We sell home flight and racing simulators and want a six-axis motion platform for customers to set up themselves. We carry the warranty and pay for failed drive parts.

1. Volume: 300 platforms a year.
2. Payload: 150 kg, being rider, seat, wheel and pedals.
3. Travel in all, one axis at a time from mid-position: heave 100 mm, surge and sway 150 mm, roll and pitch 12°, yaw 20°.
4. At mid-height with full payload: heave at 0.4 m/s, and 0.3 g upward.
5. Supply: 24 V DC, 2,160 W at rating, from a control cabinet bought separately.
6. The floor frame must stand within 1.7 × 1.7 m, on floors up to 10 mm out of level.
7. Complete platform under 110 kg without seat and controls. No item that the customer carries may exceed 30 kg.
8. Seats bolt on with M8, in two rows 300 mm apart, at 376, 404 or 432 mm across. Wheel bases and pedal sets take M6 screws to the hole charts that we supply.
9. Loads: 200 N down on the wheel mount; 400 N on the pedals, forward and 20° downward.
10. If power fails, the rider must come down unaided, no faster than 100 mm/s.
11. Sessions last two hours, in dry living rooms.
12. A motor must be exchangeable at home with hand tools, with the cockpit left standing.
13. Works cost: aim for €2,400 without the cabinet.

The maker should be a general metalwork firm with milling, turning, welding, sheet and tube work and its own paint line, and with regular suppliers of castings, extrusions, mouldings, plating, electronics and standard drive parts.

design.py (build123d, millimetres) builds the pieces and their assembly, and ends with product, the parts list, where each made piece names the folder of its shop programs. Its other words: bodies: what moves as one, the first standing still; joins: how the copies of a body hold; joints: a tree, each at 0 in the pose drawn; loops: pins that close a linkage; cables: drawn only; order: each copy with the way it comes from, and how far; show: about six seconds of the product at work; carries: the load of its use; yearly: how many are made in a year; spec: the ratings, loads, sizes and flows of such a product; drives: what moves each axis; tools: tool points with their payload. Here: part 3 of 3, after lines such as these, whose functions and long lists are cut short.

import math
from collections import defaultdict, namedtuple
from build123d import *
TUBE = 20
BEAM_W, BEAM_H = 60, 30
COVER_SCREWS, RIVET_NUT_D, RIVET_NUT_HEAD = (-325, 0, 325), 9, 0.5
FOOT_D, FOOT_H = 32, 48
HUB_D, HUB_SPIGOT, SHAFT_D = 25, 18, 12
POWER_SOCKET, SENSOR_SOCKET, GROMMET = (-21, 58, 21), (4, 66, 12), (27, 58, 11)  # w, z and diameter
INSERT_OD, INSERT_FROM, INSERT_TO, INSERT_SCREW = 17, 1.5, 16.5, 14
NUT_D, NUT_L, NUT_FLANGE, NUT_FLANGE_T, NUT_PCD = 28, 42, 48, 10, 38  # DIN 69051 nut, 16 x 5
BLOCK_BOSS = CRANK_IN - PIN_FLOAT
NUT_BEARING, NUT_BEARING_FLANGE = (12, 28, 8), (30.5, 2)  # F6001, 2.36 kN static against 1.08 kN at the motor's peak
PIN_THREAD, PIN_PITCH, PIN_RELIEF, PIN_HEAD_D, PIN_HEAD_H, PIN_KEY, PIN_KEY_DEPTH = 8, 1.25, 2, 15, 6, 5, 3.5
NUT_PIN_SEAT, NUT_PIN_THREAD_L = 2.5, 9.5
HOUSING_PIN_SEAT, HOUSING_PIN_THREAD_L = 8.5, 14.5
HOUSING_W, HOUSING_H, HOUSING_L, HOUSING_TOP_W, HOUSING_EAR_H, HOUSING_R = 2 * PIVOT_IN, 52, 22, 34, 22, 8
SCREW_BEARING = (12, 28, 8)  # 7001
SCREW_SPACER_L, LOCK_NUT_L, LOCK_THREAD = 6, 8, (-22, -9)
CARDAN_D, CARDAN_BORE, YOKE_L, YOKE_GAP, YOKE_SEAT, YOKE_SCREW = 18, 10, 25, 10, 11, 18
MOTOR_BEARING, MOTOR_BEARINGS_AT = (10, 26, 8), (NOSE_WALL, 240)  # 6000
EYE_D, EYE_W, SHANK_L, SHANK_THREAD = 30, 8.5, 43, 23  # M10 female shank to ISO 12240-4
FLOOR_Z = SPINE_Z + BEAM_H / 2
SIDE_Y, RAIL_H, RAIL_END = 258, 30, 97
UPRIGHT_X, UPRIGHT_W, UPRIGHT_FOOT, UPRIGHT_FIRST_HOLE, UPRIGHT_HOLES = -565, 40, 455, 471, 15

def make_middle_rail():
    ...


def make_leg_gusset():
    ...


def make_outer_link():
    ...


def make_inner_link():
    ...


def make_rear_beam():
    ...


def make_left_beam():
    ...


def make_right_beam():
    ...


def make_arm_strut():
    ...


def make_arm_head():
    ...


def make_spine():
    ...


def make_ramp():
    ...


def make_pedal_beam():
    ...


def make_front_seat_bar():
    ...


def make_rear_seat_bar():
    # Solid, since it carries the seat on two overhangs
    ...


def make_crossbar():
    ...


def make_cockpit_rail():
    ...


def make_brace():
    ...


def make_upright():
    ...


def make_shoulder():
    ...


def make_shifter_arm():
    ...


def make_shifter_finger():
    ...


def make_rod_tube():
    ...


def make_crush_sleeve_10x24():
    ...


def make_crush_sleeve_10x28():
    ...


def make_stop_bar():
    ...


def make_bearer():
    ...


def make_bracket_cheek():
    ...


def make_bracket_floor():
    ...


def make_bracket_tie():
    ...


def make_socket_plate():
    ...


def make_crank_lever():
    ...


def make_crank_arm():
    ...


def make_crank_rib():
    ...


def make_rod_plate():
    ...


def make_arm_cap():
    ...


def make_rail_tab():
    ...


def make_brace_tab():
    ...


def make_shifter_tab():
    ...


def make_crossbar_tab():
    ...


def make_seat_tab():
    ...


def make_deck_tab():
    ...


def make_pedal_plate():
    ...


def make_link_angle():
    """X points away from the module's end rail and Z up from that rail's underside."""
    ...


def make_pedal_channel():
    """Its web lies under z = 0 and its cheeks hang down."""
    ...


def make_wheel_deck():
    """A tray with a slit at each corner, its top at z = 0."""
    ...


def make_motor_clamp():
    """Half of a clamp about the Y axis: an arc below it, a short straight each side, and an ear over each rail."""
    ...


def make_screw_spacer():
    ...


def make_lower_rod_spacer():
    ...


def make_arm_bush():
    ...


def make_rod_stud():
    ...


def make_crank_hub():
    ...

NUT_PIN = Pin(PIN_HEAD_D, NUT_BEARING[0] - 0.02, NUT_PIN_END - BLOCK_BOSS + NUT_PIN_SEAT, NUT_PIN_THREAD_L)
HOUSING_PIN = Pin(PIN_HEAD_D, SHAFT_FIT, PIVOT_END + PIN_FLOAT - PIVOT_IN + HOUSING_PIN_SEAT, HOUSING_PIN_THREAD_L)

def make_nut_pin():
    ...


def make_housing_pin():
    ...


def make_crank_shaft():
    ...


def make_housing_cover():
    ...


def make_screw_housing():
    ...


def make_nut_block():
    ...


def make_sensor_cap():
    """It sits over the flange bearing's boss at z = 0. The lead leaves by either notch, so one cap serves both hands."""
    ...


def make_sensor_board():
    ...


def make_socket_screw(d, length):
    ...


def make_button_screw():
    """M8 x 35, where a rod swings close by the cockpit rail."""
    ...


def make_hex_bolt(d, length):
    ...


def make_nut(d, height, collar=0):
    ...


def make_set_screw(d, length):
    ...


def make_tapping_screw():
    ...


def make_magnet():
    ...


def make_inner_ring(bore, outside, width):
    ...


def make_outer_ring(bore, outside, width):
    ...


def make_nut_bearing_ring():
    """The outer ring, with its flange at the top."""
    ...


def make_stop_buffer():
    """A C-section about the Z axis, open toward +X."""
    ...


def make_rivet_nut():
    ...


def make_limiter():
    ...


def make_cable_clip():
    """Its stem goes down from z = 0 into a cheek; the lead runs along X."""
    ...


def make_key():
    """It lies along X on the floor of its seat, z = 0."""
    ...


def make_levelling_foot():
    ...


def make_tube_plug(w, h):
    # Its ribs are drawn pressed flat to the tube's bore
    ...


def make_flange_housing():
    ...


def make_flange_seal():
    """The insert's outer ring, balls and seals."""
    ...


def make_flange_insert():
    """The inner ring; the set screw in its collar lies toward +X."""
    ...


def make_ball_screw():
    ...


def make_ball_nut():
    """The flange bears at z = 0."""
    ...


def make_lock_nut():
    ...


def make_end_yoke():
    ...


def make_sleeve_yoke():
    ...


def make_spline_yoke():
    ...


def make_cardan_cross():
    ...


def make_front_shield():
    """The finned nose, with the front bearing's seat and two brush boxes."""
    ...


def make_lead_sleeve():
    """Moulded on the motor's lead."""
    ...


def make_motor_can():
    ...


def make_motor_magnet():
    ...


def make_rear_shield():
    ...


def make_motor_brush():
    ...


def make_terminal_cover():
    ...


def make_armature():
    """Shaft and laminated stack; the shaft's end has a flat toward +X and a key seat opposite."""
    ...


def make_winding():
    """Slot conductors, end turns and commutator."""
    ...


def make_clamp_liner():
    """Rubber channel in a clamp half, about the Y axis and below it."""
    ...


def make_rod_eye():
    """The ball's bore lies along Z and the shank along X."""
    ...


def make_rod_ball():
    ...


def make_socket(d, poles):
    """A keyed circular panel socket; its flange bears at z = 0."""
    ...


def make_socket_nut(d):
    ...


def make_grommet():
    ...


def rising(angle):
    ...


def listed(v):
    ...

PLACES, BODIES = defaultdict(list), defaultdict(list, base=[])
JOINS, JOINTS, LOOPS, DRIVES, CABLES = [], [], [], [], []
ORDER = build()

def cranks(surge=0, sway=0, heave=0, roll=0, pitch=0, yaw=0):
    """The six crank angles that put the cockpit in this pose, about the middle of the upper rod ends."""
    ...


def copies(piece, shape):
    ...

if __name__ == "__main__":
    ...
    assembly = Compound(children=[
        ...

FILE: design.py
        *copies("Leg gusset", make_leg_gusset()),  # Leg gusset
        *copies("Outer link", make_outer_link()),  # Outer link
        *copies("Inner link", make_inner_link()),  # Inner link
        *copies("Link angle", make_link_angle()),  # Link angle
        *copies("Bracket cheek", make_bracket_cheek()),  # Bracket cheek
        *copies("Bracket floor", make_bracket_floor()),  # Bracket floor
        *copies("Bracket tie", make_bracket_tie()),  # Bracket tie
        *copies("Socket plate", make_socket_plate()),  # Socket plate
        *copies("Motor clamp", make_motor_clamp()),  # Motor clamp
        *copies("Rod tube", make_rod_tube()),  # Rod tube
        *copies("Rod stud", make_rod_stud()),  # Rod stud
        *copies("Rear beam", make_rear_beam()),  # Rear beam
        *copies("Left beam", make_left_beam()),  # Left beam
        *copies("Right beam", make_right_beam()),  # Right beam
        *copies("Arm strut", make_arm_strut()),  # Arm strut
        *copies("Arm head", make_arm_head()),  # Arm head
        *copies("Arm bush", make_arm_bush()),  # Arm bush
        *copies("Arm cap", make_arm_cap()),  # Arm cap
        *copies("Spine", make_spine()),  # Spine
        *copies("Ramp", make_ramp()),  # Ramp
        *copies("Pedal beam", make_pedal_beam()),  # Pedal beam
        *copies("Cockpit rail", make_cockpit_rail()),  # Cockpit rail
        *copies("Brace", make_brace()),  # Brace
        *copies("Rail tab", make_rail_tab()),  # Rail tab
        *copies("Brace tab", make_brace_tab()),  # Brace tab
        *copies("Front seat bar", make_front_seat_bar()),  # Front seat bar
        *copies("Seat tab", make_seat_tab()),  # Seat tab
        *copies("Crossbar", make_crossbar()),  # Crossbar
        *copies("Crossbar tab", make_crossbar_tab()),  # Crossbar tab
        *copies("Upright", make_upright()),  # Upright
        *copies("Shoulder", make_shoulder()),  # Shoulder
        *copies("Deck tab", make_deck_tab()),  # Deck tab
        *copies("Wheel deck", make_wheel_deck()),  # Wheel deck
        *copies("Shifter arm", make_shifter_arm()),  # Shifter arm
        *copies("Shifter finger", make_shifter_finger()),  # Shifter finger
        *copies("Pedal channel", make_pedal_channel()),  # Pedal channel
        *copies("Crush sleeve 10x24", make_crush_sleeve_10x24()),  # Crush sleeve 10x24
        *copies("Crush sleeve 10x28", make_crush_sleeve_10x28()),  # Crush sleeve 10x28
        *copies("Middle rail", make_middle_rail()),  # Middle rail
        *copies("Bearer", make_bearer()),  # Bearer
        *copies("Stop bar", make_stop_bar()),  # Stop bar
        *copies("Rear seat bar", make_rear_seat_bar()),  # Rear seat bar
        *copies("Shifter tab", make_shifter_tab()),  # Shifter tab
        *copies("Pedal plate", make_pedal_plate()),  # Pedal plate
        *copies("Crank hub", make_crank_hub()),  # Crank hub
        *copies("Crank lever", make_crank_lever()),  # Crank lever
        *copies("Crank arm", make_crank_arm()),  # Crank arm
        *copies("Crank rib", make_crank_rib()),  # Crank rib
        *copies("Rod plate", make_rod_plate()),  # Rod plate
        *copies("Crank shaft", make_crank_shaft()),  # Crank shaft
        *copies("Nut pin", make_nut_pin()),  # Nut pin
        *copies("Housing pin", make_housing_pin()),  # Housing pin
        *copies("Screw spacer", make_screw_spacer()),  # Screw spacer
        *copies("Lower rod spacer", make_lower_rod_spacer()),  # Lower rod spacer
        *copies("Screw housing", make_screw_housing()),  # Screw housing
        *copies("Housing cover", make_housing_cover()),  # Housing cover
        *copies("Nut block", make_nut_block()),  # Nut block
        *copies("Sensor cap", make_sensor_cap()),  # Sensor cap
        *copies("Sensor board", make_sensor_board()),  # Sensor board
        *copies("Motor can", make_motor_can()),  # Motor can
        *copies("Motor magnet", make_motor_magnet()),  # Motor magnet
        *copies("Motor front shield", make_front_shield()),  # Motor front shield
        *copies("Motor lead sleeve", make_lead_sleeve()),  # Motor lead sleeve
        *copies("Motor rear shield", make_rear_shield()),  # Motor rear shield
        *copies("Motor brush", make_motor_brush()),  # Motor brush
        *copies("Motor terminal cover", make_terminal_cover()),  # Motor terminal cover
        *copies("Motor armature", make_armature()),  # Motor armature
        *copies("Motor winding", make_winding()),  # Motor winding
        *copies("Motor bearing outer ring", make_outer_ring(*MOTOR_BEARING)),  # Motor bearing outer ring
        *copies("Motor bearing inner ring", make_inner_ring(*MOTOR_BEARING)),  # Motor bearing inner ring
        *copies("Cardan end yoke", make_end_yoke()),  # Cardan end yoke
        *copies("Cardan cross", make_cardan_cross()),  # Cardan cross
        *copies("Cardan sleeve yoke", make_sleeve_yoke()),  # Cardan sleeve yoke
        *copies("Cardan spline yoke", make_spline_yoke()),  # Cardan spline yoke
        *copies("Ball screw", make_ball_screw()),  # Ball screw
        *copies("Ball nut", make_ball_nut()),  # Ball nut
        *copies("Screw bearing outer ring", make_outer_ring(*SCREW_BEARING)),  # Screw bearing outer ring
        *copies("Screw bearing inner ring", make_inner_ring(*SCREW_BEARING)),  # Screw bearing inner ring
        *copies("Nut bearing outer ring", make_nut_bearing_ring()),  # Nut bearing outer ring
        *copies("Nut bearing inner ring", make_inner_ring(*NUT_BEARING)),  # Nut bearing inner ring
        *copies("Bearing lock nut", make_lock_nut()),  # Bearing lock nut
        *copies("Flange bearing housing", make_flange_housing()),  # Flange bearing housing
        *copies("Flange bearing seal", make_flange_seal()),  # Flange bearing seal
        *copies("Flange bearing insert", make_flange_insert()),  # Flange bearing insert
        *copies("Rod end eye", make_rod_eye()),  # Rod end eye
        *copies("Rod end ball", make_rod_ball()),  # Rod end ball
        *copies("Clamp liner", make_clamp_liner()),  # Clamp liner
        *copies("Stop buffer", make_stop_buffer()),  # Stop buffer
        *copies("Key", make_key()),  # Key
        *copies("Cable clip", make_cable_clip()),  # Cable clip
        *copies("Levelling foot", make_levelling_foot()),  # Levelling foot
        *copies("Rivet nut", make_rivet_nut()),  # Rivet nut
        *copies("Limiter", make_limiter()),  # Limiter
        *copies("Motor socket", make_socket(POWER_SOCKET[2], 2)),  # Motor socket
        *copies("Motor socket nut", make_socket_nut(POWER_SOCKET[2])),  # Motor socket nut
        *copies("Sensor socket", make_socket(SENSOR_SOCKET[2], 3)),  # Sensor socket
        *copies("Sensor socket nut", make_socket_nut(SENSOR_SOCKET[2])),  # Sensor socket nut
        *copies("Grommet", make_grommet()),  # Grommet
        *copies("Plug 20x20", make_tube_plug(TUBE, TUBE)),  # Plug 20x20
        *copies("Plug 20x30", make_tube_plug(TUBE, RAIL_H)),  # Plug 20x30
        *copies("Plug 40x20", make_tube_plug(UPRIGHT_W, TUBE)),  # Plug 40x20
        *copies("Plug 60x30", make_tube_plug(BEAM_W, BEAM_H)),  # Plug 60x30
        *copies("Sensor magnet", make_magnet()),  # Sensor magnet
        *copies("Board screw", make_tapping_screw()),  # Board screw
        *copies("Hex bolt M6x12", make_hex_bolt(6, 12)),  # Hex bolt M6x12
        *copies("Hex bolt M6x55", make_hex_bolt(6, 55)),  # Hex bolt M6x55
        *copies("Hex bolt M8x20", make_hex_bolt(8, 20)),  # Hex bolt M8x20
        *copies("Hex bolt M8x35", make_hex_bolt(8, 35)),  # Hex bolt M8x35
        *copies("Jam nut M10", make_nut(10, 5)),  # Jam nut M10
        *copies("Lock nut M5", make_nut(5, 4.7, 1.5)),  # Lock nut M5
        *copies("Lock nut M6", make_nut(6, 5.2, 1.8)),  # Lock nut M6
        *copies("Lock nut M8", make_nut(8, 6.8, 2.4)),  # Lock nut M8
        *copies("Lock nut M10", make_nut(10, 8.4, 3)),  # Lock nut M10
        *copies("Nut M6", make_nut(6, 5.2)),  # Nut M6
        *copies("Nut M10", make_nut(10, 8.4)),  # Nut M10
        *copies("Screw M5x20", make_socket_screw(5, 20)),  # Screw M5x20
        *copies("Screw M5x35", make_socket_screw(5, 35)),  # Screw M5x35
        *copies("Screw M6x8", make_socket_screw(6, 8)),  # Screw M6x8
        *copies("Screw M6x12", make_socket_screw(6, 12)),  # Screw M6x12
        *copies("Screw M6x16", make_socket_screw(6, 16)),  # Screw M6x16
        *copies("Screw M6x30", make_socket_screw(6, 30)),  # Screw M6x30
        *copies("Screw M8x16", make_socket_screw(8, 16)),  # Screw M8x16
        *copies("Screw M8x35", make_button_screw()),  # Screw M8x35
        *copies("Screw M8x55", make_socket_screw(8, 55)),  # Screw M8x55
        *copies("Screw M8x60", make_socket_screw(8, 60)),  # Screw M8x60
        *copies("Screw M8x70", make_socket_screw(8, 70)),  # Screw M8x70
        *copies("Screw M8x80", make_socket_screw(8, 80)),  # Screw M8x80
        *copies("Screw M8x90", make_socket_screw(8, 90)),  # Screw M8x90
        *copies("Screw M10x45", make_socket_screw(10, 45)),  # Screw M10x45
        *copies("Screw M10x50", make_socket_screw(10, 50)),  # Screw M10x50
        *copies("Set screw M4x4", make_set_screw(4, 4)),  # Set screw M4x4
        *copies("Set screw M6x8", make_set_screw(6, 8)),  # Set screw M6x8
    ])


def female(d, pitch, start, end):
    return {"male": False, "d": d, "pitch": pitch, "from": list(start), "to": list(end)}


def male(d, pitch, start, end):
    return {**female(d, pitch, start, end), "male": True}


def made(folder, material, finish, *threads):
    return {"folder": folder, "material": material, "finish": finish, **({"threads": list(threads)} if threads else {})}


def bought(name, material, finish, grams, *threads):
    return {"bought": name, "material": material, "finish": finish, "grams": grams, **({"threads": list(threads)} if threads else {})}


S235, S355, FREE_CUTTING, ALUMINIUM = "mild steel S235", "structural steel S355", "free-cutting steel 11SMnPb30", "aluminium 6061-T6"
BLACK, ZINC = "black paint", "zinc steel"
MOTOR = "brushed DC motor 80 mm, 24 V 300 W, 3000 rpm, finned nose"
CARDAN = "telescopic double universal joint shaft 18 mm, needle bearings, 10 mm bores, 8 N m, 4000 rpm"
BALL_SCREW = "ball screw SFU1605 with flanged nut, ends machined, 12 kN static"
SCREW_BEARING_NAME = "angular contact ball bearing 7001 AC 2RS, 12 x 28 x 8"
NUT_BEARING_NAME = "flanged ball bearing F6001 2RS, 12 x 28 x 8"
FLANGE_BEARING = "two-bolt flange ball bearing KFL001, 12 mm, set-screw insert"
ROD_END = "high-misalignment rod end ball joint, M10 female, 10 mm bore, 30 degrees each way"

product = {
    "name": "Six-axis motion simulator platform",
    "yearly": 300,
    "pieces": {
        "End rail": made("end_rail", S235, BLACK),
        "Side rail": made("side_rail", S235, BLACK),
        "Leg": made("leg", S235, BLACK),
        "Leg gusset": made("leg_gusset", S235, BLACK),
        "Outer link": made("outer_link", S235, BLACK),
        "Inner link": made("inner_link", S235, BLACK),
        "Link angle": made("link_angle", S355, BLACK),  # cold-forming sheet (S355MC), which folds at one thickness round the end rail's corner
        "Bracket cheek": made("bracket_cheek", S235, BLACK),
        "Bracket floor": made("bracket_floor", S235, BLACK),
        "Bracket tie": made("bracket_tie", S235, BLACK),
        "Socket plate": made("socket_plate", S235, BLACK),
        "Motor clamp": made("motor_clamp", S235, BLACK),
        "Rod tube": made("rod_tube", S235, BLACK),
        "Rod stud": made("rod_stud", S355, BLACK),
        "Rear beam": made("rear_beam", S235, BLACK),
        "Left beam": made("left_beam", S235, BLACK),
        "Right beam": made("right_beam", S235, BLACK),
        "Arm strut": made("arm_strut", S235, BLACK),
        "Arm head": made("arm_head", S235, BLACK),
        "Arm bush": made("arm_bush", S355, BLACK),
        "Arm cap": made("arm_cap", S235, BLACK),
        "Spine": made("spine", S235, BLACK),
        "Ramp": made("ramp", S235, BLACK),
        "Pedal beam": made("pedal_beam", S235, BLACK),
        "Cockpit rail": made("cockpit_rail", S235, BLACK),
        "Brace": made("brace", S235, BLACK),
        "Rail tab": made("rail_tab", S235, BLACK),
        "Brace tab": made("brace_tab", S235, BLACK),
        "Front seat bar": made("front_seat_bar", S235, BLACK),
        "Seat tab": made("seat_tab", S235, BLACK),
        "Crossbar": made("crossbar", S235, BLACK),
        "Crossbar tab": made("crossbar_tab", S235, BLACK),
        "Upright": made("upright", S235, BLACK),
        "Shoulder": made("shoulder", S235, BLACK),
        "Deck tab": made("deck_tab", S235, BLACK),
        "Wheel deck": made("wheel_deck", S235, BLACK),
        "Shifter arm": made("shifter_arm", S235, BLACK),
        "Shifter finger": made("shifter_finger", S235, BLACK),
        "Pedal channel": made("pedal_channel", S235, BLACK),
        "Crush sleeve 10x24": made("crush_sleeve_10x24", S235, BLACK),
        "Crush sleeve 10x28": made("crush_sleeve_10x28", S235, BLACK),
        "Middle rail": made("middle_rail", S355, BLACK),
        "Bearer": made("bearer", S355, BLACK),
        "Stop bar": made("stop_bar", S355, BLACK),
        "Rear seat bar": made("rear_seat_bar", S355, BLACK),
        "Shifter tab": made("shifter_tab", S355, BLACK),
        "Pedal plate": made("pedal_plate", S355, BLACK),
        "Crank hub": made("crank_hub", S355, ZINC),
        "Crank lever": made("crank_lever", S355, ZINC),
        "Crank arm": made("crank_arm", S355, ZINC),
        "Crank rib": made("crank_rib", S355, ZINC),

        "Rod plate": made("rod_plate", S355, ZINC),
        "Crank shaft": made("crank_shaft", "stainless steel 303", "stainless steel"),
        "Nut pin": made("nut_pin", "alloy steel 42CrMo4", ZINC, male(PIN_THREAD, PIN_PITCH, (0, 0, -NUT_PIN.length - PIN_RELIEF), (0, 0, -NUT_PIN.length - NUT_PIN.thread))),
        "Housing pin": made("housing_pin", "alloy steel 42CrMo4", ZINC, male(PIN_THREAD, PIN_PITCH, (0, 0, -HOUSING_PIN.length - PIN_RELIEF), (0, 0, -HOUSING_PIN.length - HOUSING_PIN.thread))),
        "Screw spacer": made("screw_spacer", FREE_CUTTING, ZINC),
        "Lower rod spacer": made("lower_rod_spacer", S355, ZINC),
        "Screw housing": made("screw_housing", ALUMINIUM, BLACK, *[female(PIN_THREAD, PIN_PITCH, (s * (HOUSING_W / 2 - HOUSING_PIN_SEAT), 0, 0), (s * SCREW_BEARING[1] / 2, 0, 0)) for s in (-1, 1)]),
        "Housing cover": made("housing_cover", ALUMINIUM, BLACK),
        "Nut block": made("nut_block", ALUMINIUM, "aluminium", *[female(PIN_THREAD, PIN_PITCH, (s * (BLOCK_BOSS - NUT_PIN_SEAT), 0, 0), (s * NUT_D / 2, 0, 0)) for s in (-1, 1)]),
        "Sensor cap": made("sensor_cap", "PA6-GF30", "black plastic"),
        "Sensor board": made("sensor_board", "FR4", "green plastic"),
        "Motor can": bought(MOTOR, "steel", "black paint", 1090),
        "Motor magnet": bought(MOTOR, "ferrite", "dark grey paint", 510),
        "Motor front shield": bought(MOTOR, "aluminium", "aluminium", 310),
        "Motor lead sleeve": bought(MOTOR, "PVC", "grey plastic", 4),
        "Motor rear shield": bought(MOTOR, "aluminium", "aluminium", 130),
        "Motor brush": bought(MOTOR, "carbon", "dark grey paint", 5),
        "Motor terminal cover": bought(MOTOR, "ABS", "black plastic", 10),
        "Motor armature": bought(MOTOR, "steel", "steel", 1210),
        "Motor winding": bought(MOTOR, "copper", "copper", 460),
        "Motor bearing outer ring": bought(MOTOR, "steel", "steel", 13),
        "Motor bearing inner ring": bought(MOTOR, "steel", "steel", 6),
        "Cardan end yoke": bought(CARDAN, "steel", "steel", 25, female(4, 0.7, (CARDAN_D / 2, 0, YOKE_SCREW), (CARDAN_BORE / 2, 0, YOKE_SCREW))),
        "Cardan cross": bought(CARDAN, "steel", "steel", 8),
        "Cardan sleeve yoke": bought(CARDAN, "steel", "steel", 98),
        "Cardan spline yoke": bought(CARDAN, "steel", "steel", 81),
        "Ball screw": bought(BALL_SCREW, "steel", "steel", 258, male(12, 1, (0, 0, LOCK_THREAD[0]), (0, 0, LOCK_THREAD[1]))),
        "Ball nut": bought(BALL_SCREW, "steel", "steel", 190),
        "Screw bearing outer ring": bought(SCREW_BEARING_NAME, "steel", "steel", 15),
        "Screw bearing inner ring": bought(SCREW_BEARING_NAME, "steel", "steel", 7),
        "Nut bearing outer ring": bought(NUT_BEARING_NAME, "steel", "steel", 17),
        "Nut bearing inner ring": bought(NUT_BEARING_NAME, "steel", "steel", 7),
        "Bearing lock nut": bought("bearing lock nut RN12, M12x1, self-locking", "steel", "blackened steel", 14, female(12, 1, (0, 0, 0), (0, 0, LOCK_NUT_L))),
        "Flange bearing housing": bought(FLANGE_BEARING, "zinc", "zinc", 42),
        "Flange bearing seal": bought(FLANGE_BEARING, "steel", "blackened steel", 15),
        "Flange bearing insert": bought(FLANGE_BEARING, "steel", "steel", 10, female(4, 0.7, (INSERT_OD / 2, 0, INSERT_SCREW), (SHAFT_D / 2, 0, INSERT_SCREW))),
        "Rod end eye": bought(ROD_END, "steel", "zinc steel", 53, female(10, 1.5, (SHANK_L, 0, 0), (SHANK_L - SHANK_THREAD, 0, 0))),
        "Rod end ball": bought(ROD_END, "steel", "chrome", 31),
        "Clamp liner": bought("EPDM clamp liner profile 26 x 5, 110 long", "rubber EPDM", "grey rubber", 12),
        "Stop buffer": bought("polyurethane C-profile buffer 12 x 22, 95 Shore A, 74 long", "TPU", "black rubber", 20),
        "Key": bought("parallel key DIN 6885 A 3 x 3 x 10", "steel", "steel", 0.7),
        "Cable clip": bought("push-mount cable clip, ribbed stem for an 8 mm hole", "PA6", "black plastic", 0.6),
        "Levelling foot": bought("levelling foot 32 mm, M10 stud, with non-slip pad", "steel", "black plastic", 40, male(10, 1.5, (0, 0, 12), (0, 0, FOOT_H))),
        "Rivet nut": bought("rivet nut M6, small head", "steel", "zinc steel", 3, female(6, 1, (0, 0, RIVET_NUT_HEAD), (0, 0, -11))),
        "Limiter": bought("knurled headed compression limiter M6", "steel", "zinc steel", 1),
        "Motor socket": bought("panel socket SP21, 2 poles, keyed, 30 A", "PA6", "black plastic", 12, male(POWER_SOCKET[2], 1, (0, 0, 0), (0, 0, -9))),
        "Motor socket nut": bought("panel nut M21x1", "PA6", "black plastic", 1, female(POWER_SOCKET[2], 1, (0, 0, 0), (0, 0, 3))),
        "Sensor socket": bought("panel socket GX12, 3 poles, keyed, 5 A", "zinc", "chrome", 7, male(SENSOR_SOCKET[2], 1, (0, 0, 0), (0, 0, -9))),
        "Sensor socket nut": bought("panel nut M12x1", "brass", "chrome", 2, female(SENSOR_SOCKET[2], 1, (0, 0, 0), (0, 0, 3))),
        "Grommet": bought("cable grommet 7 x 11", "rubber", "black rubber", 1),
        "Plug 20x20": bought("ribbed tube plug 20 x 20", "LDPE", "black plastic", 1),
        "Plug 20x30": bought("ribbed tube plug 20 x 30", "LDPE", "black plastic", 2),
        "Plug 40x20": bought("ribbed tube plug 40 x 20", "LDPE", "black plastic", 3),
        "Plug 60x30": bought("ribbed tube plug 60 x 30", "LDPE", "black plastic", 5),
        "Sensor magnet": bought("encoder magnet 6 x 4, NdFeB N35, diametrically magnetised", "steel", "chrome", 0.8),
        "Board screw": {"bought": "TAPPING 2.2x6.5"},
        "Hex bolt M6x12": {"bought": "ISO4017 M6x12", "finish": ZINC},
        "Hex bolt M6x55": {"bought": "ISO4017 M6x55", "finish": ZINC},
        "Hex bolt M8x20": {"bought": "ISO4017 M8x20", "finish": ZINC},
        "Hex bolt M8x35": {"bought": "ISO4017 M8x35", "finish": ZINC},
        "Jam nut M10": {"bought": "ISO4035 M10", "finish": ZINC},
        "Lock nut M5": {"bought": "ISO7040 M5", "finish": ZINC},
        "Lock nut M6": {"bought": "ISO7040 M6", "finish": ZINC},
        "Lock nut M8": {"bought": "ISO7040 M8", "finish": ZINC},
        "Lock nut M10": {"bought": "ISO7040 M10", "finish": ZINC},
        "Nut M6": {"bought": "ISO4032 M6", "finish": ZINC},
        "Nut M10": {"bought": "ISO4032 M10", "finish": ZINC},
        "Screw M5x20": {"bought": "ISO4762 M5x20", "finish": ZINC},
        "Screw M5x35": {"bought": "ISO4762 M5x35", "finish": ZINC},
        "Screw M6x8": {"bought": "ISO4762 M6x8", "finish": ZINC},
        "Screw M6x12": {"bought": "ISO4762 M6x12", "finish": ZINC},
        "Screw M6x16": {"bought": "ISO4762 M6x16", "finish": ZINC},
        "Screw M6x30": {"bought": "ISO4762 M6x30", "finish": ZINC},
        "Screw M8x16": {"bought": "ISO4762 M8x16", "finish": ZINC},
        "Screw M8x35": {"bought": "ISO7380 M8x35", "finish": ZINC},
        "Screw M8x55": {"bought": "ISO4762 M8x55", "finish": ZINC},
        "Screw M8x60": {"bought": "ISO4762 M8x60", "finish": ZINC},
        "Screw M8x70": {"bought": "ISO4762 M8x70", "finish": ZINC},
        "Screw M8x80": {"bought": "ISO4762 M8x80", "finish": ZINC},
        "Screw M8x90": {"bought": "ISO4762 M8x90", "finish": ZINC},
        "Screw M10x45": {"bought": "ISO4762 M10x45", "finish": ZINC},
        "Screw M10x50": {"bought": "ISO4762 M10x50", "finish": ZINC},
        "Set screw M4x4": {"bought": "ISO4026 M4x4", "finish": ZINC},
        "Set screw M6x8": {"bought": "ISO4026 M6x8", "finish": ZINC},
    },
    "bodies": dict(BODIES),
    "joins": JOINS,
    "joints": JOINTS,
    "loops": LOOPS,
    # The ball screws back-drive and have no brakes. Unpowered, the shorted motors let each loaded crank sink on to its buffer, the cockpit at about 50 mm/s.
    # From an off-centre pose it settles to one side, with one or two cranks on their upper stops; the rod ends stay within their tilt, and at worst a front rod brushes its cockpit rail and springs back.
    "drives": DRIVES,
    "tools": [{"on": "Spine-1", "at": [0, 0, FLOOR_Z + TUBE], "payload_kg": 150}],
    # The control box is a cabinet of its own; its harness plugs into the two sockets under each bracket.
    # Mains, its fuse and its earth stay in the box: the platform carries only isolated 24 V and 5 V.
    # 24 V drive rails: one for each module, from a 1500 W (62 A) switch-mode supply, through the drive contactor and a 30 A slow fuse ahead of each of its two H-bridges (60 A together).
    # Each rail has a brake chopper that switches a 0.4 ohm, 200 W resistor in at 27 V (67 A), for what its motors return in braking and lowering.
    # Motors 1 to 6: H-bridge 1 to 6, 15 A rated and 30 A peak, by the screw-locked 30 A motor socket and a 2 x 2.5 mm2 lead.
    # Each bridge guards its motor against a stall by I2t: what it draws over the rated current is summed, and trips the stop circuit after 20 s at the peak.
    # 5 V sensor rail: the controller's regulator, 0.1 A. Crank sensors 1 to 6: analogue inputs 1 to 6, each with a pull-down, by the sensor socket and a 3 x 0.08 mm2 lead (AWG 28, for the board's JST SH plug).
    # Each sensor is taught its zero and span once, on the finished drive, through its signal lead, so the magnet may sit at any angle.
    # End limits: the controller tapers each motor's speed to nothing at the end of its range. A window comparator on each input trips the stop circuit if a crank reaches its buffer under power or a lead opens.
    # The controller also holds sway to 100 mm each way, which keeps the front rods 7 mm from the cockpit rails in combined moves.
    # It scales back any move that would use up SIDE_RESERVE: from high up and far to one side, the unpowered cockpit would sink sideways and wedge a front rod against its rail.
    # Stop button: latching, on its own lead from the box. The bridges brake for 0.15 s, then a timed relay drops the contactor, whose rest contacts short the motors behind the fuses.
    # Loss of mains drops the contactor too. There are no brakes and no fans on the platform.
    "cables": CABLES,
    "order": ORDER,
    "show": [
        {"move": cranks(heave=42), "seconds": 0.9, "steady": True},
        {"move": cranks(heave=-25), "seconds": 1.3, "steady": True},
        {"move": cranks(pitch=5), "seconds": 0.9, "steady": True},
        {"move": cranks(roll=-5), "seconds": 1.1, "steady": True},
        {"move": cranks(yaw=7), "seconds": 1.2, "steady": True},
        {"move": cranks(surge=-50, sway=50), "seconds": 1.0, "steady": True},
        {"move": cranks(), "seconds": 0.6, "steady": True},
    ],
    "carries": [{"on": ["Front seat bar-1", "Rear seat bar-1"], "newtons": 1500}],
    "spec": {
        "grams": 95000, "volts": 24, "watts": 2160,
        "loads": [{"on": "Wheel deck-1", "newtons": 200, "way": [0, 0, -1]}, {"on": "Pedal plate-1", "newtons": 400, "way": listed(-rising(20))}],
    },
}
